We run contract spraying on small, steep and wet plots that a tractor can't reach.
We want a multirotor spraying drone with a boom, to sell and to fly ourselves.

1. It carries 12 L (12 kg) of spray mix and can spray it all in one flight.
2. The outermost nozzles are 3 m apart. Cover is even when flying 2 m above the crop.
3. It flies for 10 minutes on the packs that we already charge in the field: 44.4 V, 22 Ah, 6.1 kg, 236 x 173 x 108 mm. Packs are changed without tools.
4. Take-off mass is at most 38 kg. Full thrust is at least 1.5 times the full weight.
5. One person folds it without tools. Folded and standing on its own gear, it fits a van bay 1.75 m wide, 1.4 m long and 1.0 m high.
6. With a full tank it survives a landing that pushes it sideways with half its weight.
7. It works outdoors in rain and in its own spray drift. Liquid pressure never passes 3.5 bar.
8. It detects obstacles all round, holds its height over the crop and sends a forward picture.
9. The tank comes off for cleaning with a spanner, without taking the airframe apart.
10. We need 60 a year. Each may cost us 12,000 US dollars to build, pack included, with at most 25,000 dollars of tooling in all.

# The design

**Lift and energy**

I budget 19.6 kg for the dry aircraft with its pack, so take-off is 31.6 kg, or 310 N. The metal and nylon may bring the dry mass nearer 22.5 kg, so I also check 35 kg.

Rotor area sets the hovering power. Four 710 mm propellers sweep 1.58 m², and the ideal power is 310^1.5 / √(2 x 1.225 x 1.58) = 2.8 kW. Four of 500 mm would need 1.4 times that. Six of 580 mm would match the area and might save the aircraft after a motor failure, but they add two motors, controllers and folding arms. The cost aim decides for four, but then a dead motor brings it down, and the buyer has yet to say whether that will do. So the flight controller must fence it into each plot, 30 m from people, and hold it to 5 m/s and 5 m above the ground; this isn't programmed yet. From there it falls for √(2 x 5 / 9.81) = 1.0 s and lands about 5 m on; the rest is for the slope, the tumble before the motors stop and the satellite receiver's error.

Each motor turns its propeller directly. A full hover takes about 3.1 N m at 3,400 rpm; the peak is 6 N m. At the brief's 38 kg a hover would take 3.1 x 38 / 31.6 = 3.7 N m, so the motors are rated at 3.75 N m, with a stator 25 mm high. A 20 mm stator is rated at 3 N m, and overheating could stop it. I size the arms for 160 N a rotor; the peak torque gives 310 x 6 / 3.1 = 600 N in all. I expect a mean draw of 4.35 kW as the tank empties: over 0.17 h that is 740 Wh of the pack's 977 Wh. At 35 kg it is about 740 x (35 / 31.6)^1.5 = 860 Wh, which leaves little reserve.

The front rotors stand 1.38 m apart and the rear ones 0.93 m. Both pairs are about 0.52 m from the middle fore and aft, so they share the hover evenly. The roll levers differ, and the flight controller must be set for that.

**Getting 3 m into a van bay**

Folding the arms sideways is the usual idea. The hinge pins lie 390 mm from the middle, and the front and rear pins on one side are 527 mm apart. A front arm reaches 480 mm to its motor and 56 mm more to the pod's edge, 536 mm in all, so it strikes the rear hinge. The arms therefore fold down. A front pod then hangs about 34 mm above the floor, which is why the root tubes sit as high as 594 mm.

Each arm hinge is a fork and a tongue with the pin 24 mm under the tube's axis. Lift shuts the faces above the pin: 160 N x 480 mm = 77 N m. If that acts at the tube's axis, the pin sees 77 / 0.024 = 3.2 kN, or 32 MPa in double shear on its 8 mm. The lock plunger only keeps the arm up on the ground and down in the van. A nylon-tipped screw in the other cheek brakes the arm.

With one fold a side, the boom would have to fold about 765 mm out to keep within 1.4 m of length, and the hose loops would then make it about 1.79 m wide. Two folds a side, at 660 and 1,135 mm, solve this. They use the same hinge, smaller and turned upright.

**Where the arm's moment goes**

The arm tubes are 40 mm. Where a root tube leaves its block, the moment is 160 N x 718 mm = 115 N m. With a 1.2 mm wall that gives 83 MPa; a 25 x 1 mm tube would reach 264 MPa, past the 240 MPa or so that 6061-T6 stands. Carbon tube could be lighter, but drawn aluminium is cheap, takes rivets and clamps, and suits the cost aim.

Each root tube is clamped by a milled block between two plates 50 mm apart. Spring pins pass the moment into the plates as push and pull. The lower plate is 2.5 mm 7075, the upper one 2 mm 6061, both laser-cut. The upper plate has a window through which the distribution board lifts out.

The body stands at 45 degrees to the boom. That puts a leg at each side, just where the boom crosses, so nylon brackets bolt boom and brace straight to the side legs. The legs are 25 x 1 mm tube, splayed 14.5 degrees. A sideways push can bring the whole load onto two legs. Half the weight sideways plus the weight itself, taken at the tips of the feet's toes, then puts about 72 N m on each at the mouth of its socket, or 165 MPa; at 35 kg it is 183 MPa. The skids, 20 x 0.8 mm, run out through the toes and see at most 21 N m, or 94 MPa.

**Liquid below, electronics above**

The tank hangs under the hull on four posts. Each post ends in a piece of open channel, so a spanner reaches the tank's bolts from outside and the tank slides out under the nose. The filler spout sticks out diagonally ahead of the hull.

The pump tray hangs from the brace under the tank. Liquid runs through strainer, pump, a relief valve that opens at 2.5 bar and a shut-off valve to 13 nozzles. At 2 bar they pass about 2.1 L a minute, so 12 L lasts 5.7 minutes. Suction hose is 12 mm and delivery hose 8 mm; loops behind the boom folds give the slack.

The hull is formed from ASA sheet and closed by a ribbed deck on a foam gasket. Rubber seals surround the root tubes, and a membrane vent lets the hull breathe. The battery box sits on the deck. Its lid is freed by two plungers that park, so both hands can lift it; the plug pulls off and serves as the isolator. Peak current is about 340 A, and the plug takes 400 A for 30 s.

The obstacle radar stands on a tower with its underside 788 mm above the floor, 30 mm over the battery lid and above the propeller tips. The satellite receiver and compass sit on top, far from the battery leads. A second radar looks down beside the tank, and a camera looks ahead from the nose.

Each arm carries a power pair and a signal wire through the middle of its hinge. Folding takes 27 mm of wire, and two loose turns in the root tube give 33 mm.

**Sixty a year**

At this volume an injection mould for every cover would spend the tooling money many times over. Only three pieces get tools: the hull a forming tool, the tank a two-part rotational mould for HDPE, and the blocks above the legs an extrusion die. The ribbed or hollow covers, feet, brackets and saddles are sintered in PA12, with bosses and cable ways built in. Round parts are turned, hinges and root blocks milled, and tubes sawn and drilled in jigs. Motors, controllers, blades, pump, valves, nozzles, sensors and locks are bought.

Assembly starts at the lower plate with root blocks and tank posts. The hull comes up from below, then root tubes, upper plate, board and landing gear go in. Deck, tower, side pod and battery box follow, then arms, boom and tank. Propellers go on after calibration and a leak test with water. Tower and side pod are open underneath, so they lift off over the arms.

**Check against the brief**

1. Payload: 12 kg is carried in the lift sums, and it sprays out in 5.7 minutes. The tank's volume is to be tested by filling.
2. Width: met, 3.0 m. Even cover: to be tested. The spacing is mostly 230 mm but reaches 416 mm beside the middle nozzle. A 110 degree fan is 5.7 m wide at 2 m, so I expect the fans to cover the gap.
3. Ten minutes: to be tested; the sum uses 76% of the pack, or 88% at 35 kg. Pack change without tools: met. The buyer must still tell me how far the packs may be drained, and whether they give 340 A and take this plug.
4. Mass: not shown yet. The budget gives 31.6 kg, but 35 kg would be only 8% under the limit, so the masses of all pieces must be added up before release, then confirmed by weighing. Thrust: met, 600 N is 1.9 times the weight at 31.6 kg and 1.7 at 35 kg. At half charge I estimate 1.7, to be tested.
5. Folded size: met, about 1.58 x 1.25 x 0.90 m over the hose loops. No tools: met. Blades must be turned across the arms first, then arms, then boom, and nothing enforces that order; a placard that shows it is missing from the model and must be added.
6. Sideways landing: tipping met by the sum. The bumpers stand 0.33 m out across the body but only 0.21 m along it, and the centre of mass is about 0.5 m up, so on them alone the aircraft would tip at about 0.4 times its weight. The feet therefore have toes that reach 0.31 m out along the body. They stand 2 mm off the floor, so that the rubber lands first, and the lean that this allows costs 0.01 m: (0.31 - 0.01) / 0.5 = 0.6 times. The leg tubes hold at 183 MPa and the skids at 94 MPa; the nylon feet are to be tested.
7. Rain and drift: to be tested. The hull is not made for immersion. Pressure: to be tested. It rises past a relief valve's setting to pass the flow, so a valve that opens at 3.5 bar would miss the limit. This one opens at 2.5 bar, above the 2 bar for spraying, and leaves 3.5 - 2.5 = 1 bar, or 40% of its setting, for the rise.
8. Sensing: all three devices are fitted; performance is to be tested.
9. Tank removal: met, four bolts and one hose.
10. Cost: not costed; the 12,000 dollars for each and the 25,000 for tooling both have to be checked against suppliers' prices before release. Four rotors, aluminium tube and only two moulding tools and one die serve it.

One more weak spot is mine. The boom has no breakaway: 50 N at the tip, 1,219 mm from the bracket, puts 226 MPa in the centre tube, close to yield. The inner folds need a breakaway before release.

Next:

1. Test the nylon feet with a sideways drop at full weight; release waits for this.
2. Measure the pressure while the relief valve passes the pump's whole flow; release waits for this too.
3. Program and try the fence before any other flight; the drawings needn't wait for it.

design.py (build123d, millimetres) builds the pieces and their assembly, and ends with product, the parts list, where each made piece names the folder of its shop programs. Its other words: bodies: what moves as one, the first standing still; joins: how the copies of a body hold; joints: a tree, each at 0 in the pose drawn; stops: copies that meet at the end of a range; cables: drawn only; order: each copy with the way it comes from, and how far; show: about six seconds of the product at work; carries: the load of its use; yearly: how many are made in a year; spec: the ratings, loads, sizes and flows of such a product; drives: what moves each axis; tools: tool points with their payload; balances: it walks, flies, swims or balances. Part 1 of 4:

FILE: design.py
"""Four-rotor boom sprayer: 12 L tank, 3 m boom, 710 mm propellers."""
from functools import cache
from math import atan, cos, degrees, pi, radians, sin, tan
from typing import NamedTuple

from build123d import *


# Airframe
ARM_Z = 594  # axis of the root tubes above the floor
BODY_TURN = 45  # hull, battery, tank and legs stand corner first
FRONT_SWEEP, REAR_SWEEP = 37, 48  # arms, from the boom's direction
FOLD_R = 390  # middle to an arm's hinge pin
FRONT_ARM, REAR_ARM = 480, 310  # hinge pin to motor
RISE = 4
FOLD_RANGE = 90
ARM_D, ARM_WALL = 40, 1
ROOT_START, ROOT_WALL = 80, 1.2
ARM_OVERHANG, ARM_WIRE_HOLE, CLOCK_HOLE = 38, 18, 4.2  # past the motor's axis; for the wires; for a screw that clocks the tube
BLADE_PHASE = 45  # front blades, from their arm

# Clearance holes and pilots
M3_HOLE, M4_HOLE, M5_HOLE = 3.4, 4.5, 5.5
TAPPER_D, TAPPER_HOLE, TAPPER_PILOT = 3.5, 3.9, 2.8
RIVET_D, RIVET_HOLE = 4, 4.1
BOND = 0.3  # play of a tube bonded in metal: drawn tube strays by 0.15
FIT = 0.1  # play of a tube in a slit clamp or a bolted socket
SLIP = 0.3  # play in sintered nylon
LEAD_IN = 0.5

# Centre frame
PLATE_T, UPPER_T, PLATE_GAP = 2.5, 2, 50
BAY = PLATE_GAP / 2
DECK_PLATE, UPPER_FACE = BAY + PLATE_T, BAY + UPPER_T
CLAMP_W, CLAMP_T, CLAMP_GAP, CLAMP_BOLTS, CLAMP_THREAD = 58, 8, 2, 49, 10
ROOT_CLAMPS, ROOT_RINGS, ROOT_WEB, ROOT_CORNER = (88, 143), (8, 12), 2, 6.5
ROOT_PIN, ROOT_PIN_L, ROOT_PIN_Y = 4, 10, -16  # spring pins, which take the arm's push and pull into the plates
LEG_EAR = [(119, 122), (119, 178), (66, 178), (50, 156)]
LOWER_OUTLINE, UPPER_OUTLINE = [(152, 82), *LEG_EAR], [(152, 48), (128, 62), *LEG_EAR]  # one quarter
PLATE_CORNER = 6
CENTRE_WINDOW, BOARD_WINDOW, ARM_WINDOW = (146, 84, 12), (140, 136, 20), (40, 48)
QUARTER_WINDOW, QUARTER_AT, WINDOW_CORNER = (48, 50, 16), (78, 101), 10
CLINCH_HOLE = 5.4
LEG_BOSS, LEG_WEB, LEG_BLEND, LIMITER_D, STANDOFF_AF = 8, 1.5, 3.2, 8, 5.5
BOARD_W, BOARD_T, BOARD_CORNER, BOARD_HOLES, BOARD_LIFT, BOARD_HOLE = 116, 2, 5, 104, 10, 3.2
BOARD_Z = BOARD_LIFT - BAY
CONTROLLER, CONTROLLER_PAD = (50, 42, 16), 3
POWER_MODULE, POWER_AT = (58, 40, 18), (90, 92)
BUS_HUB, HUB_AT = (56, 44, 16), (-88, -92)
RECEIVER, RECEIVER_AT = (44, 30, 14), (0, 128)  # on the hull's plastic floor, like its two aerials
DIPOLE, DIPOLES_AT = (70, 12, 2), [(0, 168, 0), (144, 0, 90)]  # place and turn
PLUG, PLUG_R, PLUG_PITCH = (10, 21, 30), 44, 11  # AMASS XT90, upright socket and angled plug
PLUG_PIN_HOLE, WIRE_HOLE = 4.6, 7
LOOM_Y, LOOM_Z, PLUG_WIRE_Z, SIGNAL_AT, POWER_WIRE, SIGNAL_WIRE = 3.6, -7, 11, (14, 3), 5.2, 2.5  # wires of an arm
BATTERY_PADS, MODULE_SOCKET, SIGNAL_SOCKET, PUMP_SOCKET, VALVE_SOCKET = [(44, -28), (33, -44)], (34, 42), (-42, -20), (14, 30), (-22, -29)

# Covers
WALL, SKIN = 1.5, 1.2  # covers that seal or carry the battery; the others
HULL_L, HULL_W, HULL_CORNER, HULL_CORNER_R, HULL_ROUND, HULL_DRAFT = 336, 378, 24, 16, 6, 3
HULL_FLOOR, HULL_RIM, RIM_W, RIM_T = -84, 31, 7, 8
KEEL_FROM, KEEL_TO, KEEL_W, KEEL_FLOOR, KEEL_TAPER, KEEL_ROUND = -75, 120, 200, -138, 12, 26
NOTCH_AT, NOTCH_W, NOTCH_IN, NOTCH_CORNER, NOTCH_ROUND = 92, 64, 128, 14, 4  # recesses for the leg sockets
RIM_SCREWS, HEAD_SINK, HEAD_HOLE = [(160, 115), (135, 181)], 3, 7.4  # one quarter, with one more in the middle of each side
BOSS_D, BOSS_H = 9, 14
GASKET_T, GASKET_GAP = 2, 1.4  # free and squeezed
DECK_TOP, DECK_BEVEL = 41, 4
SEAL_D, SEAL_L, SEAL_BEAD = 44, 12, 47
TOWER_AT, TOWER_W, TOWER_ROUND, TOWER_FLARE, TOWER_FOOT, TOWER_TOP = -160, 92, 30, 56, -30, 152
FAIRING_FROM, FAIRING_TO, FAIRING_D, FAIRING_TIP = 172, 262, 76, 47
TOWER_SCREWS, LUG_T, LUG_H = [(-142, 55), (-142, -82)], 3, 8
TOWER_LAMPS = [((-206, -40, 9), (-1, 0, 0)), ((-140, -48, 141), (0, -1, 0))]
BUTTON_AT = (-206, -36, 62)
TOWER_PAD, TOWER_PAD_Z, TOWER_KNOB, TOWER_KNOB_Z = (26, 18), 138, (16, 10), 86  # on the corner that faces ahead
LAMP_D, LAMP_HOLE, BUTTON_D, BUTTON_HOLE = 18, 12.2, 26, 19.2
RING_D, RING_BORE, RING_H, SPIGOT_H = 94, 88, 9, 3
NECK_D, NECK_H, MAST_SCREWS = 91, 24, 60
RADAR_D, RADAR_H, GNSS_D, GNSS_H, RADAR_RIB = 114, 63, 90, 35, (6, 10, 44)
POD_SECTION = [(-60, 47), (-226, 47), (-244, 37), (-262, -8), (-262, -40), (-247, -68), (-224, -80), (-60, -80)]
POD_NOSE = [(-190, 20), (-222, 20), (-232, 12), (-241, -8), (-241, -34), (-235, -46), (-222, -54), (-190, -54)]
POD_STATIONS, POD_END_BEVEL, POD_LAP = (3, 64, 240, 254), 9, -160
POD_SCREWS = [(-30, -171), (54, -171)]
TUBE_SLOT, LEAD_NOTCH = 48, (30, 10)  # open underneath, so that tower and side pod lift off their arms and leads
POD_VENT, POD_VENT_AT = (34, 14), (30, -6)
RADIO, RADIO_AT = (76, 46, 20), (130, -198)
STUB_AERIALS = [((254, -92, -60), (1, 0, 0)), ((232, -100, -80), (0, 0, -1))]
HOOD_D, HOOD_AT, HOOD_BACK, HOOD_LIP, NOSE_FACE = 78, (-54, -80), -172, 5, -254
PANEL, PANEL_AT = (40, 84), (-24, -32)
NOSE_LAMPS = [(-26, -56, 20), (-33, -36, 8), (-14, -36, 8), (-31, -12, 8), (-14, -12, 8)]
CAMERA_AT, CAMERA_W, LENS_D = (-60, -90), 24, 20
NOSE_SCREWS = [(-96, -66), (-126, 2)]
AERIAL_AT, AERIAL_LEAN, AERIAL_L, AERIAL_BOSS, AERIAL_HOLE = (-22, -240, 4), 34, 88, 16, 8.2
DATA_AT, DATA_BEZEL, DATA_HOLE = (101, -46), 36, 16.2
TERRAIN_RADAR, TERRAIN_AT = (44, 36, 16), (-26, -156)  # looks down beside the tank
NOSE_PORT, POD_PORT, TOWER_PORT, PORT_HOLE = (-122, -14), (-46, -8), (-142, -62), 14  # cable ways
BATTERY_PORTS = [(151, -60), (151, -80), (151, -40)]  # plus, minus, data
BELLY_AT = [(6, -134), (32, -134)]  # sockets of pump and valve
BREATHER_AT, BREATHER_THREAD = (-110, 0), 12


class Connector(NamedTuple):
    """A round panel socket and its cable plug, IEC 61076-2."""
    thread: float
    reach: float
    barrel: float
    tail: float
    flange: float
    face: float
    plug: float
    length: float


BELLY_CONNECTORS = [Connector(thread=8, reach=6.5, barrel=10, tail=12, flange=13, face=3, plug=12.5, length=43), Connector(thread=12, reach=8.5, barrel=16, tail=15, flange=20, face=4, plug=19, length=55)]

# Battery and its box
BOX_FROM, BOX_TO, BOX_W, BOX_OFFSET, BOX_ROUND, BOX_FLOOR = -100, 186, 188, -14, 10, 2
BOX_SEAM, LID_TOP, LID_CREST, LID_CREST_L, LID_BEAD = 112, 158, 6, 50, 142
BOX_SCREWS = [(x, y) for x in (-88, 118) for y in (-52, 62)]
LATCH_AT, LATCH_Z, LATCH_TAB, LATCH_NUT, LATCH_HOLE = (BOX_FROM + BOX_TO) / 2, 84, (26, 4.5), (14, 3), 5.8  # in the middle, so that the lid locks either way round
BOX_FLANGE, LATCH_RIB, LATCH_RIBS, GUIDE_TOP, GUIDE_RAMP = (6, 2), (2, 10), 30, 104, 10
LID_PLAY, BATTERY_PLAY, HOLD_DOWN = 0.5, 1, (140, 7)
BATTERY_VOLTS = 44.4
BATTERY, BATTERY_FROM = (236, 173, 108), -94
PAD, PAD_GAP, PAD_PITCH = (200, 20, 6), 4.5, 110  # soft foam, 12 kPa when battery and lid squeeze it by a quarter
BATTERY_Z = DECK_TOP + BOX_FLOOR + PAD_GAP
HANDLE_WELL, HANDLE_BAR = (100, 70, 34), (18, 10)  # in the battery's top
PACK_PLUG, PACK_PLUG_AT, PACK_NOSE, PACK_KEY, PACK_GRIP, BATTERY_WIRE = (28, 48, 18), (-64, 134), (11, 42, 13), 4, 0.04, 10  # the battery's plug


class Fold(NamedTuple):
    """Sizes of a fork and tongue hinge; the pin lies 'drop' beside the tube's axis, and the plunger 'lock' outboard of the pin."""
    tube: float
    sleeve: float
    length: float
    width: float
    top: float
    drop: float
    lock: float
    pin: float
    bush: float
    flange: float
    passage: float
    key: float
    rise: float


ARM_FOLD = Fold(tube=ARM_D, sleeve=44.6, length=36, width=44.6, top=23, drop=24, lock=36, pin=8, bush=10, flange=15, passage=35, key=RIVET_HOLE, rise=RISE)
BOOM_FOLD = Fold(tube=20, sleeve=26, length=28, width=24.6, top=13.5, drop=14, lock=22, pin=6, bush=8, flange=12, passage=17, key=3, rise=0)
TIP_FOLD = BOOM_FOLD._replace(tube=16, passage=13)
KNUCKLE, CHEEK, CHEEK_BLEND, FORK_WALL, BUSH_FLANGE, FORK_PLAY, LOCK_DEPTH = 8, 6.5, 10, 4, 1, 0.1, 5
FIN, FIN_BLEND, TRACK_EDGE, WIRE_CHAMFERS, FORK_SLIT = 3, 4.5, 4, (1, 2.5), (5, 24)
PLUNGER_D, PLUNGER_PITCH, PLUNGER_THREAD, PLUNGER_PIN, PLUNGER_TRAVEL, PLUNGER_HEX, KNOB_D, KNOB_H = 10, 1, 7, 5, 5, 5, 18, 15
LOCK_HOLE, BUSH_GRIP = 5.2, 0.08
BRAKE_D, BRAKE_L, BRAKE_TIP, BOOM_KEY_L = 8, 8, (4, 2), 24

# Motor pods
POD_CLAMPS = (-30, 30)
COWL_D, COWL_FROM, COWL_TO, COWL_LIP, COWL_RIBS, COWL_SCREWS = 112, -23, 34, 95, 24, 98
COWL_NECK = [(-38, 56, 72), (-72, 56, 58), (-100, 46, 46)]  # place, height, width
COWL_COLLAR, COWL_END = 44, -136
MOTOR_PLATE_D, MOTOR_PCD, MOTOR_PLATE_BORE = 107, 40, 24
PHASE_HOLE, PHASE_AT = 11, (13, -30)
SEAT_D, SEAT_H, SEAT_FLOOR, SEAT_BORE, SEAT_HOLE = 92, 8, 3, 86, 50
SEAT_VENT, SEAT_VENTS = 14, [(-15, 30), (-15, -30), (15, -30), (-34, 0)]
ESC_D, ESC_H, ESC_SCREWS = 88, 15, 74
LOOM_PLUG, SIGNAL_PLUG, LOOM_PLUG_H, SIGNAL_SHORT = 6.8, 4, 4, 4  # the loom's plugs, which pass the tube's grommet one by one
CAP_H, CAP_FLOOR, CAP_BORE, CAP_CHAMFER, CAP_HOLE = 8, 1.5, ESC_D + 0.4, 1, 66
MOTOR_D, MOTOR_H, MOTOR_FOOT, BELL_FROM, BELL_TO = 88, 44, 52, 16, 40
STATOR_D, STATOR_FROM, STATOR_H, SLOTS, POLES, SHAFT_D = 78, 11, 25, 24, 28, 12
MOTOR_BEARINGS = [(28, 8, 2), (24, 6, 30)]  # 6001 and 6901: outside, width, height
PROP_D, BLADE_PITCH, BLADE_PINS, BLADE_ROOT, BLADE_T, BLADE_NECK = 710, 234, 52, 24, 6.6, 38
BLADE_ROWS = [(62, 22, 5, 0, 0), (88, 44, 6, 0, 0.75), (116, 60, 6, 0, 1), (155, 57, 5, 1, 1), (200, 50, 4.2, 2, 1), (250, 42, 3.4, 3, 1), (295, 33, 2.6, 4.5, 1), (330, 25, 2, 5.5, 1), (PROP_D / 2, 13, 1.4, 6.5, 1)]  # radius, chord, thickness, coning, share of the twist
HUB_L, HUB_W, HUB_FLANGE, HUB_SCREWS, HUB_SPIGOT, HUB_STOP = 70, 26, 10, 18, 8, 0.05
PIVOT_D, PIVOT_L, PIVOT_SEAT, PIVOT_BOSS, PIVOT_BOSS_H = 6, 16, 4.1, 12, 3  # the shoulder stands in reamed holes of hub and spinner
WASHER_D, WASHER_T, SPRING_T, SPRING_H, SPRING_GAP = 18, 1.6, 0.4, 1, 0.6
HUB_H = HUB_FLANGE + WASHER_T + BLADE_T + SPRING_GAP
SPINNER_D, SPINNER_T, SPINNER_DOME, SPINNER_H, SPINNER_LIP, SPINNER_WELL, SPINNER_FLOOR = 70, 3, 40, 9, 31, 27, 5

# Landing gear
LEG_D, LEG_WALL, LEG_AT, LEG_SPLAY, LEG_HEADING = 25, 1, (92, 160), 14.5, 29
LEG_TOP = ARM_Z - DECK_PLATE - WALL
SOCKET_D, SOCKET_L, SOCKET_FLANGE, SOCKET_HEAD, SOCKET_PCD, SOCKET_BORE, SOCKET_STOP, SOCKET_BOLT = 29, 62, 52, 12, 42, 21, 9, 44
SOCKET_FLAT = 17  # between the screws
TUBE_D, TUBE_WALL, TIP_D = 20, 1, 16
LIGHT_WALL = 0.8  # skids, brace and the boom's folding sections, which are little bent
SKID_Z, STUB_Z, LEG_END_Z = 45, 20, 62
SLEEVE_WALL, FOOT_SOCKET, FOOT_IN, FOOT_OUT, FOOT_SCREW, STUB_OUT = 3.5, 44, 44, 18, 31, 104
TOE, TOE_PAD = 100, (28, 24, 6)  # each foot runs on along its skid, against tipping along the body
BUMPER_D, BUMPER_L, BUMPER_DEPTH, BUMPER_HOLE = 40, 30, 22, 16
BRACE_Z, BRACE_END, BRACE_SOCKET, BRACKET_L = 201, 250, 40, 50
BRACKET_FROM_Z, BRACKET_TO_Z, BRACKET_SCREW_Z = 272, 166, 180

# Boom
BOOM_Z, BOOM_FOLDS, BOOM_END = 252, (660, 1135), 1500
NOZZLE_PITCH, INBOARD_NOZZLE, CENTRE_NOZZLE = 230, 320, 96
SADDLE_L, SADDLE_WALL, SADDLE_DROP, SADDLE_BOSS, SADDLE_SLIT, SADDLE_EAR, SADDLE_PLAY = 56, 2.5, 24, 19, 1.6, (14, 13), 0.1
ELBOW_IN, ELBOW_OUT = 44, 11
NOZZLE_D, NOZZLE_H, NOZZLE_RING, CENTRE_H = 26, 30, 6, 11
SHANK, SHANK_L, SHANK_SCREW, SHANK_SEAT, NOZZLE_NECK = 8, 10, 5, 8.5, 12  # a square shank lines each fan up with the boom
HOSE_CLIP_X, HOSE_CLIP_W, HOSE_CLIP_WALL, HOSE_CLIP_BARB = 190, 16, 2, 0.6
NOZZLE_CAP_D, NOZZLE_CAP_H, NOZZLE_BAYONET = 37, 40, 18
TEE_Y, INBOARD_TEE_Y, TEE_L, TEE_D, HOSE_D, SUCTION_D, BORE_D = 26, 54, 34, 12, 8, 12, 5

# Tank and plumbing
TANK_Z, TANK_WALL, TANK_ROUND = 447, 3, 21
TANK_SIDE = [(-262, -5), (272, -5), (262, -118), (80, -174), (-66, -174), (-262, -102)]
TANK_END = [(76, 0), (76, -118), (36, -174)]  # one half
TANK_CORNER, TANK_BLEND = 26, 2
BAND_END, BANDS, BAND_SINK = [(106, 0), (106, -96), (50, -166)], [(-254, -100), (14, 166)], 5
SPOUT_SIDE, SPOUT_W, SPOUT_ROUND = [(-394, -2), (-236, -2), (-236, -84), (-394, -28)], 84, 10
SPOUT_PLAN = [(-395, 22), (-370, 47), (0, 47)]  # one half
SHIELD, SHIELD_W = [(-270, -14), (-230, -14), (-230, -104), (-270, -96)], 124
FILLER_AT, FILLER_HOLE, FILLER_THREAD, FILLER_CAP, VENT_AT, VENT_HOLE = -354, 48, 60, 76, -276, 12
OUTLET_AT, OUTLET_HOLE, PIPE_Z = -38, 12, 232
TANK_PLUG_AT, TANK_PLUG_HOLE = (96, -36), 6  # where the mould was vented
TANK_STEP, TANK_STEP_W = [(-266, -80), (-220, -80), (-220, -124), (-266, -108)], 70
POST_D, POST_AT, TANK_BOSS_H = 10, (135, 68), 8
POST_THREAD, POST_PILOT, POST_FOOT, TOMMY_AT, TOMMY_HOLE = 12, 15, (22, 3), 19, 3
STIRRUP, STIRRUP_WALL, STIRRUP_HOLE = (20, 30, 20), 3, 12  # a slice of channel under each post, open to a spanner
TRAY_T, TRAY_Z, TRAY_LIP = 2, 187, 12
TRAY_OUTLINE = [(-140, 118), (-140, -12), (56, -12), (56, 46), (120, 46), (120, 118)]
TRAY_WINDOWS = [((-12, 75), 110, 40), ((-44, 14), 72, 28), ((-96, 99), 68, 22), ((76, 97), 68, 26), ((-122, 42), 20, 36)]  # place and size
HANGERS, HANGER_L, HANGER_REACH = (-96, 40), 18, 22
PUMP_AT, PUMP_FEET, PUMP_FOOT_T, MOUNT_H = (-12, 75), (64, 62), 6.5, 15
STRAINER_AT, VALVE_AT, VALVE_SCREWS, FEED_Z = (-118, 75), (96, 68), 18, 262
RELIEF_AT, RELIEF_PORT, RETURN_Z = (4, 23), 16, 213
DRAIN_Z = 91

UP, DOWN = (Align.CENTER, Align.CENTER, Align.MIN), (Align.CENTER, Align.CENTER, Align.MAX)
X, Y, Z = Vector(1, 0, 0), Vector(0, 1, 0), Vector(0, 0, 1)
QUARTERS = [(1, 1), (-1, 1), (-1, -1), (1, -1)]
HEADINGS = [-FRONT_SWEEP, REAR_SWEEP, 180 - REAR_SWEEP, 180 + FRONT_SWEEP]  # front right, rear right, rear left, front left
ARM_LENGTHS = [FRONT_ARM, REAR_ARM, REAR_ARM, FRONT_ARM]
HANDS = [1, -1, 1, -1]
CENTRE = Pos(0, 0, ARM_Z)
TURNED = Rot(0, 0, BODY_TURN)
BODY = CENTRE * TURNED
FLIP = Rot(180, 0, 0)


def facing(at, way):
    return Location(Plane(at, z_dir=way))


def point(place, *at):
    return (place * Pos(*at)).position


def heading(place, *way):
    return point(place, *way) - place.position


def polar(r, angle, z=0):
    return Vector(r * cos(radians(angle)), r * sin(radians(angle)), z)


def four(x, y):
    return [(i * x, j * y) for i, j in QUARTERS]


def whole(quarter):
    half = quarter + [(-x, y) for x, y in reversed(quarter)]
    return half + [(-x, -y) for x, y in half]


def peg(at, way, d, length, mode=Mode.ADD):
    with Locations(facing(at, way)):
        Cylinder(d / 2, length, align=UP, mode=mode)


def bore(at, way, d, length):
    peg(at, way, d, length, Mode.SUBTRACT)


def lead_in(at, way, d):
    with Locations(facing(at, way)):
        Cone(d / 2 + LEAD_IN, d / 2, LEAD_IN, align=UP, mode=Mode.SUBTRACT)


def seat_bore(at, way, d, length, through=False):
    """A bore that takes a tube, pin or bush, with a lead-in at each mouth."""
    bore(at, way, d, length)
    lead_in(at, way, d)
    if through:
        lead_in(Vector(at) + Vector(way) * length, -Vector(way), d)


def block(xs, ys, zs, mode=Mode.ADD):
    with Locations((min(xs), min(ys), min(zs))):
        Box(*(max(v) - min(v) for v in (xs, ys, zs)), align=Align.MIN, mode=mode)


def outline(plane, corners, inset=0, radius=0):
    with BuildSketch(plane) as sketch:
        with BuildLine():
            Polyline(*corners, close=True)
        make_face()
        if inset:
            offset(amount=-inset, kind=Kind.INTERSECTION)
        if radius:
            fillet(sketch.vertices(), radius)
    return sketch.sketch


def rounded(plane, at, length, width, radius):
    with BuildSketch(plane) as sketch, Locations(at):
        RectangleRounded(length, width, radius)
    return sketch.sketch


def turned(profile):
    """A solid of revolution about z, from (diameter, z) corners."""
    with BuildPart() as part:
        revolve(outline(Plane.XZ, [(d / 2, z) for d, z in profile]), Axis.Z)
    return part.part


# ---------------------------------------------------------------- centre frame

def leg_frame(i, j):
    """The top of a leg in the turned floor frame: z up the leg, x the way it splays."""
    return Pos(i * LEG_AT[0], j * LEG_AT[1], LEG_TOP) * Rot(0, 0, degrees(atan(j * tan(radians(LEG_HEADING)) / i)) + 90 * (1 - i)) * Rot(0, -LEG_SPLAY, 0)


def down_leg(z):
    """How far down a leg the height z lies."""
    return (LEG_TOP - z) / cos(radians(LEG_SPLAY))


SOCKET_SEAT = Rot(0, LEG_SPLAY, 0)
SOCKET_ANGLES = (0, 120, 240)
SOCKET_HOLES = [polar(SOCKET_PCD / 2, a) for a in SOCKET_ANGLES]
LEG_HOLES = [(p.X, p.Y) for q in QUARTERS for p in (point(leg_frame(*q) * SOCKET_SEAT, at) for at in SOCKET_HOLES)]
ARM_TURNS = [Rot(0, 0, a - BODY_TURN) for a in HEADINGS]
CLAMP_SIDES = (-CLAMP_BOLTS / 2, CLAMP_BOLTS / 2)
CLAMP_THREADS = [(CLAMP_SIDES[0], -BAY, 1), (CLAMP_SIDES[0], BAY, -1), (CLAMP_SIDES[1], -BAY, 1), (CLAMP_SIDES[1], -CLAMP_GAP / 2, -1)]
ROOT_FROM, ROOT_TO = ROOT_CLAMPS[0] - ROOT_RINGS[0] / 2, ROOT_CLAMPS[1] + ROOT_RINGS[1] / 2
ROOT_MID, ROOT_L = (ROOT_FROM + ROOT_TO) / 2, ROOT_TO - ROOT_FROM
RING_XS = [r - ROOT_MID for r in ROOT_CLAMPS]
ROOT_POCKET, POCKET_X = (ROOT_L - sum(ROOT_RINGS), CLAMP_W - 2 * ROOT_WEB, ROOT_CORNER), (ROOT_RINGS[0] - ROOT_RINGS[1]) / 2
PIN_DEPTH = ROOT_PIN_L - UPPER_T + 1
ROOT_HOLES = [turn * Pos(r, y) for turn in ARM_TURNS for r in ROOT_CLAMPS for y in CLAMP_SIDES]
PIN_HOLES = [point(turn, r, ROOT_PIN_Y) for turn in ARM_TURNS for r in ROOT_CLAMPS]  # plates and blocks are drilled from one jig
POD_HOLES = [(x, y) for x in POD_CLAMPS for y in CLAMP_SIDES]


def plate_blank(quarter):
    with BuildSketch() as blank:
        add(outline(Plane.XY, whole(quarter), radius=PLATE_CORNER))
        with Locations(*(turn * Pos(ROOT_MID + POCKET_X, 0) for turn in ARM_TURNS)):
            RectangleRounded(*ARM_WINDOW, WINDOW_CORNER, mode=Mode.SUBTRACT)
        with Locations(*four(*QUARTER_AT)):
            RectangleRounded(*QUARTER_WINDOW, mode=Mode.SUBTRACT)
        with Locations(*ROOT_HOLES, *LEG_HOLES):
            Circle(M4_HOLE / 2, mode=Mode.SUBTRACT)
        with Locations(*PIN_HOLES):
            Circle(ROOT_PIN / 2, mode=Mode.SUBTRACT)
    return blank.sketch


def make_lower_plate():
    with BuildPart() as plate:
        extrude(plate_blank(LOWER_OUTLINE), PLATE_T, dir=Z)
        with BuildSketch() as cross:
            for turn in (0, 90):
                Rectangle(*CENTRE_WINDOW[:2], rotation=turn)
            fillet(cross.vertices(), CENTRE_WINDOW[2])
        extrude(amount=PLATE_T, mode=Mode.SUBTRACT)
        with Locations(*four(*POST_AT)):
            Hole(M5_HOLE / 2)
        with Locations(*four(BOARD_HOLES / 2, BOARD_HOLES / 2)):
            Hole(M3_HOLE / 2)
    return plate.part


def make_upper_plate():
    with BuildPart() as plate:
        extrude(plate_blank(UPPER_OUTLINE), UPPER_T, dir=Z)
        extrude(rounded(Plane.XY, (0, 0), *BOARD_WINDOW), UPPER_T, mode=Mode.SUBTRACT)  # the plugs and the board lift out through it
        with Locations(*(turn * Pos(ROOT_CLAMPS[0], 0) for turn in ARM_TURNS)):
            Hole(M4_HOLE / 2)
        with Locations(*BOX_SCREWS):
            Hole(CLINCH_HOLE / 2)
    return plate.part


def slit_ring(x, thick):
    """The long screw at +y draws the slit shut, at 1.2 N m."""
    block((x - thick / 2, x + thick / 2), (0, CLAMP_W), (-CLAMP_GAP / 2, CLAMP_GAP / 2), Mode.SUBTRACT)
    bore((x, CLAMP_SIDES[1], 0), Z, M4_HOLE, BAY)
    for y, z, way in CLAMP_THREADS:
        bore((x, y, z), Z * way, 3.3, CLAMP_THREAD + 3)
        bore((x, y, z), Z * way, 4, CLAMP_THREAD)  # M4


def clocking_thread(x):
    """A short screw on top reaches into the tube and clocks it."""
    bore((x, 0, 0), Z, 4, BAY)  # M4


def make_tube_clamp():
    with BuildPart() as clamp:
        Box(CLAMP_T, CLAMP_W, PLATE_GAP)
        seat_bore(X * -CLAMP_T / 2, X, ARM_D + FIT, CLAMP_T, through=True)
        slit_ring(0, CLAMP_T)
        clocking_thread(0)
    return clamp.part


def make_root_block():
    """Two rings that clamp the tube, and the webs that turn the arm's moment into push and pull in the plates."""
    with BuildPart() as root:
        Box(ROOT_L, CLAMP_W, PLATE_GAP)
        seat_bore(X * -ROOT_L / 2, X, ARM_D + FIT, ROOT_L, through=True)
        extrude(rounded(Plane.XY, (POCKET_X, 0), *ROOT_POCKET), BAY, both=True, mode=Mode.SUBTRACT)
        block((POCKET_X - ROOT_POCKET[0] / 2, POCKET_X + ROOT_POCKET[0] / 2), (0, CLAMP_W), (-CLAMP_GAP / 2, BAY), Mode.SUBTRACT)  # frees the jaws
        for x, thick in zip(RING_XS, ROOT_RINGS):
            slit_ring(x, thick)
            for way in (1, -1):
                bore((x, ROOT_PIN_Y, -BAY * way), Z * way, ROOT_PIN, PIN_DEPTH)
        clocking_thread(RING_XS[0])
    return root.part


def leg_block_plan():
    with BuildSketch() as plan:
        with PolarLocations(SOCKET_PCD / 4, len(SOCKET_HOLES)):
            Rectangle(SOCKET_PCD / 2, LEG_WEB)
        with Locations(*SOCKET_HOLES):
            Circle(LEG_BOSS / 2)
        fillet([v for v in plan.vertices() if v.center().length < SOCKET_PCD / 2], LEG_BLEND)
    return plan.sketch


def make_leg_block():
    """Three webs between the plates, which turn a leg's moment into push and pull in both."""
    with BuildPart() as part:
        extrude(leg_block_plan(), PLATE_GAP, dir=Z)
        with Locations(*SOCKET_HOLES):
            Hole(M4_HOLE / 2)
    return part.part


def make_distribution_board():
    with BuildPart() as board:
        extrude(rounded(Plane.XY, (0, 0), BOARD_W, BOARD_W, BOARD_CORNER), BOARD_T)
        with Locations(*four(BOARD_HOLES / 2, BOARD_HOLES / 2)):
            Hole(BOARD_HOLE / 2)
        with Locations(*BATTERY_PADS):
            Hole(WIRE_HOLE / 2)
        with Locations(*(turn * Pos(PLUG_R, side * PLUG_PITCH / 2) for turn in ARM_TURNS for side in (-1, 1))):
            Hole(PLUG_PIN_HOLE / 2)
    return board.part


# ---------------------------------------------------------------- tubes

class Tube(NamedTuple):
    """A sawn tube along x, with holes (x, way in, diameter, through both walls)."""
    d: float
    wall: float
    start: float
    end: float
    holes: tuple


def tube(t):
    with BuildPart() as part:
        peg(X * t.start, X, t.d, t.end - t.start)
        bore(X * t.start, X, t.d - 2 * t.wall, t.end - t.start)
        for x, way, d, both in t.holes:
            bore(X * x - way * t.d / 2, way, d, t.d if both else t.d / 2)
    return part.part


def fork_key(f):
    return -KNUCKLE - FORK_WALL - f.length / 2


def tongue_key(f):
    return KNUCKLE + f.length / 2


FORK_SEAT, TONGUE_SEAT = -KNUCKLE - FORK_WALL, KNUCKLE
FOOT_AT = point(leg_frame(1, 1), 0, 0, -down_leg(SKID_Z))
BRACKET_AT = point(TURNED * leg_frame(1, -1), 0, 0, -down_leg(BOOM_Z))
FOOT_PIN = down_leg(LEG_END_Z) - FOOT_SOCKET / 2
MID_L, TIP_L = BOOM_FOLDS[1] - BOOM_FOLDS[0], BOOM_END - BOOM_FOLDS[1]
BOOM_PIN, BRACE_PIN = BRACKET_AT.X - BRACKET_L / 2 + 6, BRACE_END - BRACE_SOCKET / 2 - 8


def arm_tube(length):
    return Tube(ARM_D, ARM_WALL, TONGUE_SEAT, length + ARM_OVERHANG, ((tongue_key(ARM_FOLD), -Z, RIVET_HOLE, False), (length, Z, ARM_WIRE_HOLE, False), (length + POD_CLAMPS[1], Z, CLOCK_HOLE, False)))


def leg_tube(*pins):
    return Tube(LEG_D, LEG_WALL, SOCKET_STOP, down_leg(LEG_END_Z), ((SOCKET_BOLT, Y, M4_HOLE, True), *((x, Z, M3_HOLE, True) for x in pins)))


def pinned(wall, half, pin, way=Y):
    return Tube(TUBE_D, wall, -half, half, tuple((x, way, M3_HOLE, True) for x in (-pin, pin)))


ROOT_TUBE = Tube(ARM_D, ROOT_WALL, ROOT_START, FOLD_R + FORK_SEAT, ((ROOT_CLAMPS[0], -Z, CLOCK_HOLE, False), (FOLD_R + fork_key(ARM_FOLD), -Z, RIVET_HOLE, False)))
FRONT_TUBE, REAR_TUBE = arm_tube(FRONT_ARM), arm_tube(REAR_ARM)
END_LEG, SIDE_LEG = leg_tube(FOOT_PIN), leg_tube(FOOT_PIN, down_leg(BRACKET_SCREW_Z))
SKID = pinned(LIGHT_WALL, FOOT_AT.X + TOE, FOOT_AT.X - FOOT_SCREW)
CROSS_TUBE = pinned(TUBE_WALL, FOOT_AT.Y + STUB_OUT, FOOT_AT.Y + FOOT_SCREW)
STUB = Tube(TUBE_D, TUBE_WALL, FOOT_AT.Y - FOOT_OUT, FOOT_AT.Y + STUB_OUT, ((FOOT_AT.Y + FOOT_SCREW, Y, M3_HOLE, True),))
BRACE = pinned(LIGHT_WALL, BRACE_END, BRACE_PIN)
BRACE = BRACE._replace(holes=BRACE.holes + tuple((x, Z, M3_HOLE, True) for x in HANGERS))
CENTRE_TUBE = pinned(TUBE_WALL, BOOM_FOLDS[0] + FORK_SEAT, BOOM_PIN, Z)
CENTRE_TUBE = CENTRE_TUBE._replace(holes=CENTRE_TUBE.holes + tuple((s * (BOOM_FOLDS[0] + fork_key(BOOM_FOLD)), Z, M3_HOLE, True) for s in (-1, 1)))
MID_TUBE = Tube(TUBE_D, LIGHT_WALL, TONGUE_SEAT, MID_L + FORK_SEAT, ((tongue_key(BOOM_FOLD), -Z, BOOM_FOLD.key, True), (MID_L + fork_key(BOOM_FOLD), Y, M3_HOLE, True)))
TIP_TUBE = Tube(TIP_D, LIGHT_WALL, TONGUE_SEAT, TIP_L + ELBOW_OUT - SADDLE_WALL, ((tongue_key(TIP_FOLD), -Z, TIP_FOLD.key, True),))


def make_root_tube():
    return tube(ROOT_TUBE)


def make_front_arm_tube():
    return tube(FRONT_TUBE)


def make_rear_arm_tube():
    return tube(REAR_TUBE)


def make_end_leg():
    return tube(END_LEG)


def make_side_leg():
    return tube(SIDE_LEG)


def make_skid():
    return tube(SKID)


def make_cross_tube():
    return tube(CROSS_TUBE)


def make_skid_stub():
    return tube(STUB)


def make_brace():
    return tube(BRACE)


def make_boom_centre_tube():
    return tube(CENTRE_TUBE)


def make_boom_middle_tube():
    return tube(MID_TUBE)


def make_boom_tip_tube():
    return tube(TIP_TUBE)


# ---------------------------------------------------------------- folding joints

def risen(f):
    """The outer half of a closed hinge, seen from its fork."""
    return Pos(0, 0, -f.drop) * Rot(0, -f.rise, 0) * Pos(0, 0, f.drop)


def fork_gap(f):
    return f.width + 2 * (BUSH_FLANGE + FORK_PLAY)


def fork_width(f):
    return fork_gap(f) + 2 * CHEEK


def lock_holes(f):
    """Where the plunger enters the tongue, open and folded; in between it rides on the tongue's side."""
    return [Vector(f.lock, 0, -f.drop), Vector(0, 0, f.lock - f.drop)]


def lock_in_fork(f):
    return point(risen(f), lock_holes(f)[0])


def sleeve_section(f):
    with BuildSketch() as section:
        Circle(f.sleeve / 2)
        if f.sleeve > f.width:
            Rectangle(f.width, f.sleeve + 2, mode=Mode.INTERSECT)  # flats for the clamp bolt
    return section.sketch


def fork_side(f, back=FORK_SEAT):
    """A cheek reaches out past the pin to the plunger, and a gusset ties it to the top of the wall."""
    low = -f.drop - KNUCKLE
    with BuildSketch() as side:
        with Locations(Pos(0, -f.drop) * Rot(0, 0, f.rise) * Pos(f.lock / 2, 0)):
            SlotCenterToCenter(f.lock, 2 * KNUCKLE)
        add(outline(Plane.XY, [(back, low), (0, low), (KNUCKLE, -f.drop), (-KNUCKLE, f.top), (back, f.top)]))
        fillet(side.vertices().sort_by_distance((KNUCKLE, KNUCKLE - f.drop))[0], CHEEK_BLEND)
    return side.sketch


def tongue_side(f, front, top):
    """The two stop faces lie one knuckle radius from the pin, square to each other."""
    with BuildSketch() as side:
        with Locations(Pos(0, -f.drop) * Rot(0, 0, -f.rise) * Pos(-KNUCKLE, -KNUCKLE)):
            Rectangle(4 * f.sleeve, 4 * f.sleeve, align=Align.MIN)
        fillet(side.vertices().sort_by_distance((0, -f.drop))[0], KNUCKLE)
        with Locations((front, top)):
            Rectangle(3 * f.sleeve, 3 * f.sleeve, align=Align.MAX, mode=Mode.INTERSECT)
    return side.sketch


def tongue_section(f, low):
    """Flat sides up to the plunger's track; above that the section follows the tube."""
    r, track = f.width / 2, f.lock - f.drop + TRACK_EDGE
    with BuildSketch() as section:
        if track < r - 1:
            touch = polar(r, 2 * degrees(atan(track / r)))
            with BuildLine():
                Polyline((-touch.X, touch.Y), (-r, track), (-r, low), (r, low), (r, track), touch)
                RadiusArc((-touch.X, touch.Y), touch, r)
            make_face()
        else:
            add(outline(Plane.XY, [(-r, r), (-r, low), (r, low), (r, r)]))
    return section.sketch


def tongue_groove(f):
    """Hollows the tongue under the tube, and leaves a fin on each side for the plunger."""
    with BuildSketch() as groove:
        Rectangle(f.width - 2 * FIN, f.drop + 3 * KNUCKLE, align=(Align.CENTER, Align.MAX))
        Circle(f.width / 2, mode=Mode.SUBTRACT)
        fillet([v for v in groove.vertices() if abs(v.X) > 1], FIN_BLEND)
    return groove.sketch


def tube_seat(f, seat, way, play):
    seat_bore(X * (seat + way * f.length), X * -way, f.tube + play, f.length)
    bore(X * seat, X * -way, f.passage, 2 * KNUCKLE + 1)


def wire_chamfer(f, x, way, size):
    with Locations(facing(X * x, X * way)):
        Cone(f.passage / 2, f.passage / 2 + size + 1, size + 1, align=UP, mode=Mode.SUBTRACT)


def fork(f, play, threads):
    with BuildPart() as part:
        extrude(Plane.XZ * fork_side(f), fork_width(f) / 2, both=True)
        block((-KNUCKLE, f.lock + 2 * KNUCKLE), (-fork_gap(f) / 2, fork_gap(f) / 2), (-f.sleeve, f.sleeve), Mode.SUBTRACT)
        extrude(Plane.YZ.offset(FORK_SEAT) * sleeve_section(f), f.length, dir=-X)
        tube_seat(f, FORK_SEAT, -1, play)
        seat_bore((0, -fork_width(f) / 2, -f.drop), Y, f.pin, fork_width(f), through=True)
        for side, d in threads.items():
            bore(lock_in_fork(f), Y * side, d, f.sleeve)
    return part.part


def tongue(f, sides):
    end = TONGUE_SEAT + f.length
    with BuildPart() as part:
        extrude(Plane.XZ * tongue_side(f, end, f.top), f.width / 2, both=True)
        extrude(Plane.YZ * tongue_section(f, -f.sleeve), end + 1, both=True, mode=Mode.INTERSECT)
        extrude(Plane.YZ.offset(TONGUE_SEAT) * tongue_groove(f), f.length, dir=X, mode=Mode.SUBTRACT)
        tube_seat(f, TONGUE_SEAT, 1, BOND)
        seat_bore((0, -f.width / 2, -f.drop), Y, f.bush, f.width, through=True)
        for side in sides:
            for at in lock_holes(f):
                seat_bore(at + Y * side * f.width / 2, Y * -side, LOCK_HOLE, LOCK_DEPTH)
    return part.part


ARM_THREADS = {1: PLUNGER_D, -1: BRAKE_D}  # by cheek: M10 x 1 for the plunger, M8 for the friction screw
BOOM_THREADS = {1: PLUNGER_D, -1: PLUNGER_D}  # for left and right
TONGUE_MOUTH = WIRE_CHAMFERS[1] + 0.5 - KNUCKLE


def make_arm_fork():
    with BuildPart() as part:
        add(fork(ARM_FOLD, BOND, ARM_THREADS))
        wire_chamfer(ARM_FOLD, -KNUCKLE - WIRE_CHAMFERS[0], 1, WIRE_CHAMFERS[0])
        bore(X * fork_key(ARM_FOLD), Z, RIVET_HOLE, ARM_D)
    return part.part


def make_arm_tongue():
    with BuildPart() as part:
        add(tongue(ARM_FOLD, [1]))
        wire_chamfer(ARM_FOLD, TONGUE_MOUTH, -1, WIRE_CHAMFERS[1])
        bore(X * tongue_key(ARM_FOLD), Z, RIVET_HOLE, ARM_D)
    return part.part


def make_boom_fork():
    """Slit and clamped by its bolt, so that it comes off to free the saddles."""
    f, mouth = BOOM_FOLD, FORK_SEAT - BOOM_FOLD.length
    with BuildPart() as part:
        add(fork(f, FIT, BOOM_THREADS))
        block((mouth, mouth + FORK_SLIT[1]), (-FORK_SLIT[0] / 2, FORK_SLIT[0] / 2), (-f.sleeve, f.sleeve), Mode.SUBTRACT)
        bore((fork_key(f), -f.sleeve, 0), Y, M3_HOLE, 2 * f.sleeve)
    return part.part


def pinned_tongue(f):
    with BuildPart() as part:
        add(tongue(f, [1, -1]))
        bore((tongue_key(f), 0, f.sleeve), -Z, f.key, 2 * f.sleeve)
    return part.part


def make_boom_tongue():
    return pinned_tongue(BOOM_FOLD)


def make_tip_tongue():
    return pinned_tongue(TIP_FOLD)


# ---------------------------------------------------------------- motor pods

MOTOR_HOLES = [polar(MOTOR_PCD / 2, a) for a in (45, 135, 225, 315)]
COWL_HOLES = [(0, s * COWL_SCREWS / 2) for s in (-1, 1)]
ESC_HOLES = [(0, s * ESC_SCREWS / 2) for s in (-1, 1)]
HUB_HOLES = [(0, s * HUB_SCREWS / 2) for s in (-1, 1)]
BLADE_HOLES = [(s * BLADE_PINS / 2, 0) for s in (1, -1)]
HUB_BLOCK = BLADE_PINS - BLADE_ROOT - 2 * HUB_STOP
BLADE_HOLE, POD_CLOCK = 6.1, (POD_CLAMPS[1], 0)


def make_motor_plate():
    with BuildPart() as plate:
        Cylinder(MOTOR_PLATE_D / 2, PLATE_T, align=UP)
        Hole(MOTOR_PLATE_BORE / 2)
        with Locations(*MOTOR_HOLES, *POD_HOLES):
            Hole(M4_HOLE / 2)
        with Locations(*COWL_HOLES):
            Hole(TAPPER_HOLE / 2)
        with Locations(PHASE_AT):
            Hole(PHASE_HOLE / 2)
        with BuildSketch(), PolarLocations(42, 2):  # cooling air
            SlotOverall(30, 11, rotation=90)
        extrude(amount=PLATE_T, mode=Mode.SUBTRACT)
    return plate.part


def cowl_body(inset):
    with BuildPart() as body:
        for x, high, wide in COWL_NECK:
            with BuildSketch(Plane.YZ.offset(x)), Locations((0, (high - COWL_NECK[-1][1]) / 2)):
                Ellipse(wide / 2 - inset, high / 2 - inset - 0.5)
        loft()
        peg(Z * (COWL_FROM + inset), Z, COWL_D - 2 * inset, COWL_TO - COWL_FROM)
    return body.part


def make_pod_cowl():
    with BuildPart() as cowl:
        add(cowl_body(0))
        with Locations(*(Rot(0, 0, 360 * k / COWL_RIBS) * Pos(COWL_D / 2, 0, COWL_FROM + 4) for k in range(-8, 9))):
            Box(3, 3, COWL_TO - COWL_FROM - 8, align=UP)  # ribs
        add(cowl_body(SKIN), mode=Mode.SUBTRACT)
        peg(X * COWL_END, X, COWL_COLLAR, COWL_NECK[-1][0] - COWL_END + 2)
        seat_bore(X * COWL_END, X, ARM_D + SLIP, -COWL_END)
        bore(Z * (COWL_FROM - 1), Z, COWL_LIP, SKIN + 2)
        block((-COWL_D / 2 - 12, -COWL_D / 2 + 1), (-11, 11), (COWL_TO - 3, COWL_TO + 14))  # phase lead guard
        for x, y in COWL_HOLES:
            peg((x, y, BAY), -Z, BOSS_D, BOSS_H)
            block((-2, 2), (y, y * (COWL_D - SKIN) / COWL_SCREWS), (BAY - BOSS_H, BAY))
            bore((x, y, BAY), -Z, TAPPER_PILOT, BOSS_H)
    return cowl.part


def make_controller_seat():
    with BuildPart() as seat:
        add(turned([(SEAT_HOLE, 0), (SEAT_D, 0), (SEAT_D, SEAT_H), (SEAT_BORE, SEAT_H), (SEAT_BORE, SEAT_FLOOR), (SEAT_HOLE, SEAT_FLOOR)]))
        with Locations(*POD_HOLES, POD_CLOCK):
            Hole(M4_HOLE / 2)
        with Locations(*ESC_HOLES):
            Hole(1.5)  # M3
        with Locations((PHASE_AT[0], -PHASE_AT[1])):
            Hole(PHASE_HOLE / 2)
        with Locations(*SEAT_VENTS):
            Hole(SEAT_VENT / 2)
    return seat.part


def make_pod_cap():
    with BuildPart() as cap:
        add(turned([(CAP_HOLE, 0), (SEAT_D - 2 * CAP_CHAMFER, 0), (SEAT_D, CAP_CHAMFER), (SEAT_D, CAP_H), (CAP_BORE, CAP_H), (CAP_BORE, CAP_FLOOR), (CAP_HOLE, CAP_FLOOR)]))
        with Locations(*ESC_HOLES):
            Hole(M3_HOLE / 2)
    return cap.part


def make_propeller_hub():
    with BuildPart() as hub:
        with BuildSketch():
            SlotOverall(HUB_L, HUB_W)
        extrude(amount=HUB_FLANGE)
        Box(HUB_BLOCK, HUB_W, HUB_H, align=UP)  # the blades' necks stop on this block
        with Locations(*BLADE_HOLES):
            Cylinder(PIVOT_BOSS / 2, PIVOT_BOSS_H, align=DOWN)
        Hole(HUB_SPIGOT / 2)
        with Locations(*HUB_HOLES):
            Hole(M4_HOLE / 2)
        with Locations(*BLADE_HOLES):
            Hole(2.5)  # M5
        for at in BLADE_HOLES:
            seat_bore((*at, HUB_FLANGE), -Z, PIVOT_D, PIVOT_SEAT)
    return hub.part


def make_spinner():
    with BuildPart() as spinner:
        add(turned([(HUB_SPIGOT, 0), (SPINNER_D, 0), (SPINNER_D, SPINNER_T), (SPINNER_DOME, SPINNER_T), (SPINNER_LIP, SPINNER_H), (SPINNER_WELL, SPINNER_H), (SPINNER_WELL, SPINNER_FLOOR), (HUB_SPIGOT, SPINNER_FLOOR)]))
        with Locations(*HUB_HOLES):
            Hole(M4_HOLE / 2)
        with Locations(*BLADE_HOLES):
            Hole(PIVOT_D / 2)
    return spinner.part


# ---------------------------------------------------------------- covers

HULL_PLAN = whole([(HULL_L / 2, HULL_W / 2 - HULL_CORNER), (HULL_L / 2 - HULL_CORNER, HULL_W / 2)])
RIM_HOLES = [p for at in RIM_SCREWS for p in four(*at)] + [p for s in (-1, 1) for p in ((0, s * RIM_SCREWS[1][1]), (s * RIM_SCREWS[0][0], 0))]
DECK_SEAT = HULL_RIM + GASKET_GAP
TOWER_AXIS = X * TOWER_AT


def drafted(z):
    """How far the hull's wall stands in from its rim."""
    return (HULL_RIM - z) * tan(radians(HULL_DRAFT))


def on_front(y, z):
    return facing((drafted(z) - HULL_L / 2, y, z), (-cos(radians(HULL_DRAFT)), 0, -sin(radians(HULL_DRAFT))))


def on_side(x, z):
    return facing((x, drafted(z) - HULL_W / 2, z), (0, -cos(radians(HULL_DRAFT)), -sin(radians(HULL_DRAFT))))


RIM_INSET = WALL + drafted(HULL_RIM - RIM_T)
ARM_WAYS = [polar(1, a - BODY_TURN) for a in HEADINGS]
SEAL_R = [min((HULL_L / 2 - drafted(0)) / abs(way.X), (HULL_W / 2 - drafted(0)) / abs(way.Y)) for way in ARM_WAYS]
HULL_PORTS = [Pos(x, y, HULL_FLOOR) * FLIP for x, y in four(*POST_AT)] + [on_front(*NOSE_PORT), on_side(*POD_PORT)]
BELLY_SEATS, BREATHER_SEAT = [Pos(*at, HULL_FLOOR) * FLIP for at in BELLY_AT], Pos(*BREATHER_AT, HULL_FLOOR) * FLIP
HULL_HOLES = {  # by diameter: places on the outside, with z outward
    SEAL_D: [facing(way * r, way) for way, r in zip(ARM_WAYS, SEAL_R)],
    LIMITER_D: [Pos(x, y, -DECK_PLATE - WALL) * FLIP for x, y in LEG_HOLES],
    BELLY_CONNECTORS[0].barrel + 0.2: BELLY_SEATS[:1],
    BREATHER_THREAD + 0.2: [BREATHER_SEAT],
    PORT_HOLE: HULL_PORTS,
    DATA_HOLE: [on_front(*DATA_AT), BELLY_SEATS[1]],
    TAPPER_HOLE: [on_front(*at) for at in NOSE_SCREWS],
}


def hull_plan(z, inset=0):
    return outline(Plane.XY.offset(z), HULL_PLAN, inset, max(HULL_CORNER_R - inset, 2))

def rim_plan(inset=0):
    with BuildSketch() as rim:
        add(hull_plan(0, RIM_W))
        with Locations(*RIM_HOLES):
            Circle(BOSS_D / 2, mode=Mode.SUBTRACT)
    return hull_plan(0, inset) - rim.sketch


@cache
def hull_block(inset, top):
    with BuildPart() as body:
        extrude(hull_plan(top, inset + drafted(top)), top - HULL_FLOOR - inset, dir=-Z, taper=HULL_DRAFT)
    return body.part


def leg_recess(inset):
    """The room of one leg socket, open downward and to the side."""
    with BuildPart() as recess:
        extrude(rounded(Plane.XY.offset(inset - DECK_PLATE - WALL), (0, NOTCH_IN + NOTCH_W), NOTCH_W + 2 * inset, 2 * (NOTCH_W + inset), NOTCH_CORNER + inset), -HULL_FLOOR, dir=-Z, taper=-HULL_DRAFT)
        fillet(recess.edges().group_by(Axis.Z)[-1], NOTCH_ROUND + inset)
    return recess.part


def hull_body(inset, top):
    floor = HULL_FLOOR + inset
    with BuildPart() as body:
        add(hull_block(inset, top))
        with Locations(*(Pos(i * NOTCH_AT, 0) * Rot(0, 0, 90 - 90 * j) for i, j in QUARTERS)):
            add(leg_recess(inset), mode=Mode.SUBTRACT)
        fillet([e for e in body.edges(Select.NEW) if e.center().Z > floor + 1], HULL_ROUND + 1 - inset)
        fillet(body.edges().group_by(Axis.Z)[0], HULL_ROUND - inset)
        extrude(rounded(Plane.XY.offset(floor), ((KEEL_FROM + KEEL_TO) / 2, 0), KEEL_TO - KEEL_FROM - 1.6 * inset, KEEL_W - 1.6 * inset, KEEL_ROUND - 0.8 * inset), HULL_FLOOR - KEEL_FLOOR, dir=-Z, taper=KEEL_TAPER)
        fillet(body.edges(Select.LAST).group_by(Axis.Z)[-1], NOTCH_ROUND + inset)
        fillet(body.edges().group_by(Axis.Z)[0], HULL_ROUND + 2 - inset)
    return body.part


@cache
def body_envelope():
    """Hull and deck as one solid: the tower, the side pod and the nose are trimmed to it."""
    with BuildPart() as body:
        add(hull_block(0, HULL_RIM))
        fillet(body.edges().group_by(Axis.Z)[0], HULL_ROUND)
        extrude(hull_plan(HULL_RIM), DECK_TOP - HULL_RIM, dir=Z)
    return body.part


def make_hull():
    with BuildPart() as hull:
        add(hull_body(0, HULL_RIM))
        add(hull_body(WALL, HULL_RIM + 1), mode=Mode.SUBTRACT)
        for d, places in HULL_HOLES.items():
            with Locations(*places):
                Cylinder(d / 2, 2 * WALL + d / 5, mode=Mode.SUBTRACT)
    return hull.part


def make_hull_rim():
    with BuildPart() as rim:
        extrude(rim_plan(RIM_INSET), RIM_T, dir=Z)
        with Locations(*RIM_HOLES):
            Hole(TAPPER_PILOT / 2)
    return rim.part


def make_deck_gasket():
    with BuildPart() as gasket:
        extrude(rim_plan(), GASKET_T, dir=Z)
        with Locations(*RIM_HOLES):
            Hole(TAPPER_HOLE / 2 + 0.3)
    return gasket.part


def make_deck():
    inner = DECK_TOP - WALL
    with BuildPart() as deck:
        extrude(hull_plan(DECK_SEAT), DECK_TOP - DECK_SEAT, dir=Z)
        chamfer(deck.edges().group_by(Axis.Z)[-1], DECK_BEVEL)
        extrude(hull_plan(DECK_SEAT, RIM_W), inner - DECK_SEAT, dir=Z, mode=Mode.SUBTRACT)
        for x in sorted({x for x, _ in BOX_SCREWS}):  # ribs under the battery
            block((x - 1, x + 1), (-HULL_W / 2 + 5, HULL_W / 2 - 5), (DECK_SEAT + 1, inner))
        for y in PAD_ROWS:  # these two stand on the upper plate, and carry the battery
            block((BOX_SCREWS[0][0], BOX_SCREWS[-1][0]), (y - 1, y + 1), (DECK_SEAT + 1, inner))
            block((BATTERY_AT[0] - PAD[0] / 2, BOX_SCREWS[-1][0] + 1), (y - 1, y + 1), (UPPER_FACE, inner))
        for _, y in TOWER_SCREWS:  # ribs under the tower's feet
            block((5 - HULL_L / 2, BOX_SCREWS[0][0]), (y - 1, y + 1), (DECK_SEAT, inner))
            block((RIM_W + 1 - HULL_L / 2, BOX_SCREWS[0][0] + 1), (y - 1, y + 1), (inner - BOSS_H + 4, inner))
        for holes, foot, boss, d in [(RIM_HOLES, DECK_SEAT, BOSS_D + 1, TAPPER_HOLE), (BOX_SCREWS, UPPER_FACE, BOSS_D + 3, M4_HOLE)]:
            for x, y in holes:
                peg((x, y, foot), Z, boss, inner - foot)
                bore((x, y, foot), Z, d, DECK_TOP - foot)
        for x, y in RIM_HOLES:
            bore((x, y, DECK_TOP), -Z, HEAD_HOLE, HEAD_SINK)
        for x, y in TOWER_SCREWS + POD_SCREWS:
            peg((x, y, inner), -Z, BOSS_D, BOSS_H - 4)
            bore((x, y, DECK_TOP), -Z, TAPPER_PILOT, BOSS_H - 3.5)
        for at in [TOWER_PORT] + BATTERY_PORTS:
            bore((*at, inner), Z, PORT_HOLE, WALL)
    return deck.part


def tube_way(angle, start, end):
    """A root tube's way through a cover, open downward."""
    bore(polar(start, angle), polar(1, angle), ARM_D + 2 * SLIP, end - start)
    with Locations(Rot(0, 0, angle) * Pos((start + end) / 2, 0, ARM_D / 8)):
        Box(end - start, TUBE_SLOT, -2 * HULL_FLOOR, align=DOWN, mode=Mode.SUBTRACT)


def tower_body(inset):
    way = polar(1, HEADINGS[3] - BODY_TURN)
    with BuildPart() as body:
        loft([rounded(Plane.XY.offset(z), (TOWER_AT, -flare / 2), TOWER_W - 2 * inset, TOWER_W + flare - 2 * inset, TOWER_ROUND - inset)
              for z, flare in ((TOWER_FOOT + inset, TOWER_FLARE), (TOWER_TOP - 34, 0), (TOWER_TOP - 2 * inset, 0))], ruled=True)
        with Locations(facing(way * (FAIRING_FROM - 12) + Z * 3, way)):
            Cylinder(FAIRING_D / 2 - 7 - inset, 12, align=UP)
        with Locations(facing(way * FAIRING_FROM + Z * 3, way)):
            Cone(FAIRING_D / 2 - 7 - inset, FAIRING_TIP / 2 + 3 - inset, FAIRING_TO - FAIRING_FROM - inset, align=UP)
    return body.part


def tower_corner(z):
    """On the tower's rounded corner that faces ahead, with z outward and x upward."""
    flare, inner, out = TOWER_FLARE * max(TOWER_TOP - 34 - z, 0) / (TOWER_TOP - 34 - TOWER_FOOT), TOWER_W / 2 - TOWER_ROUND, polar(1, 180 + BODY_TURN)
    return Location(Plane(Vector(TOWER_AT - inner, -inner - flare, z) + out * TOWER_ROUND, x_dir=Z, z_dir=out))


def make_radar_tower():
    seats = [(at, way, LAMP_D, LAMP_HOLE) for at, way in TOWER_LAMPS] + [(BUTTON_AT, (-1, 0, 0), BUTTON_D, BUTTON_HOLE)]
    with BuildPart() as tower:
        add(tower_body(0))
        for x, y in TOWER_SCREWS:
            extrude(rounded(Plane.XY.offset(DECK_TOP), (x, y - y / abs(y) * 12), 12, 36, 5.5), LUG_H)
        with Locations(tower_corner(TOWER_PAD_Z)):
            Box(*reversed(TOWER_PAD), 8)
        with Locations(tower_corner(TOWER_KNOB_Z)):
            Cylinder(TOWER_KNOB[0] / 2, 2 * TOWER_KNOB[1])
        add(tower_body(SKIN), mode=Mode.SUBTRACT)
        for at, out, d, hole in seats:
            peg(Vector(at) + Vector(out) * 2, -Vector(out), d + 3, 14)
            bore(Vector(at) + Vector(out) * 3, -Vector(out), hole, 16)
        peg(TOWER_AXIS + Z * TOWER_TOP, -Z, RING_D, 2 * WALL)
        peg(TOWER_AXIS + Z * TOWER_TOP, Z, RING_BORE - SLIP, SPIGOT_H)
        bore(TOWER_AXIS + Z * (TOWER_TOP - 4), Z, MAST_SCREWS - 16, 10)
        for s in (-1, 1):
            bore(TOWER_AXIS + Vector(0, s * MAST_SCREWS / 2, TOWER_TOP - 4), Z, M4_HOLE, 10)
        add(body_envelope(), mode=Mode.SUBTRACT)
        tube_way(HEADINGS[3] - BODY_TURN, -TOWER_AT, FOLD_R)
        for x, y in TOWER_SCREWS:
            bore((x, y, DECK_TOP), Z, TAPPER_HOLE, LUG_T)
            bore((x, y, DECK_TOP + LUG_T), Z, HEAD_HOLE, LUG_H - LUG_T)
    return tower.part


def make_sensor_ring():
    return turned([(RING_BORE, 0), (RING_D - 2, 0), (RING_D, 1), (RING_D, RING_H - 1), (RING_D - 2, RING_H), (RING_BORE, RING_H)])


def make_radar_neck():
    spigot, room, reach = RING_BORE - SLIP, RING_BORE - 5, RING_H - SPIGOT_H
    with BuildPart() as neck:
        add(turned([(room, -SPIGOT_H), (spigot, -SPIGOT_H), (spigot, 0), (NECK_D, 0), (NECK_D, NECK_H), (spigot, NECK_H), (spigot, NECK_H + SPIGOT_H), (room, NECK_H + SPIGOT_H)]))
        for s in (-1, 1):  # sleeves for the screws, from the tower to the radar
            peg((0, s * MAST_SCREWS / 2, -reach), Z, BOSS_D, NECK_H + 2 * reach)
            block((-1, 1), (s * MAST_SCREWS / 2, s * (room / 2 + 1)), (0, NECK_H))
            bore((0, s * MAST_SCREWS / 2, -reach), Z, M4_HOLE, NECK_H + 2 * reach)
    return neck.part


def pod_body(inset):
    rows = [(POD_STATIONS[0] + inset, POD_NOSE, 0), (POD_STATIONS[1], POD_SECTION, 0), (POD_STATIONS[2], POD_SECTION, 0), (POD_STATIONS[3] - inset, POD_SECTION, POD_END_BEVEL)]
    with BuildPart() as body:
        loft([outline(Plane.YZ.offset(x), corners, inset * 1.15 + bevel, 9 - inset) for x, corners, bevel in rows], ruled=True)
        split(bisect_by=Plane(point(TURNED, 0, POD_LAP - inset, 0), z_dir=heading(TURNED, 0, -1, 0)))
    return body.part
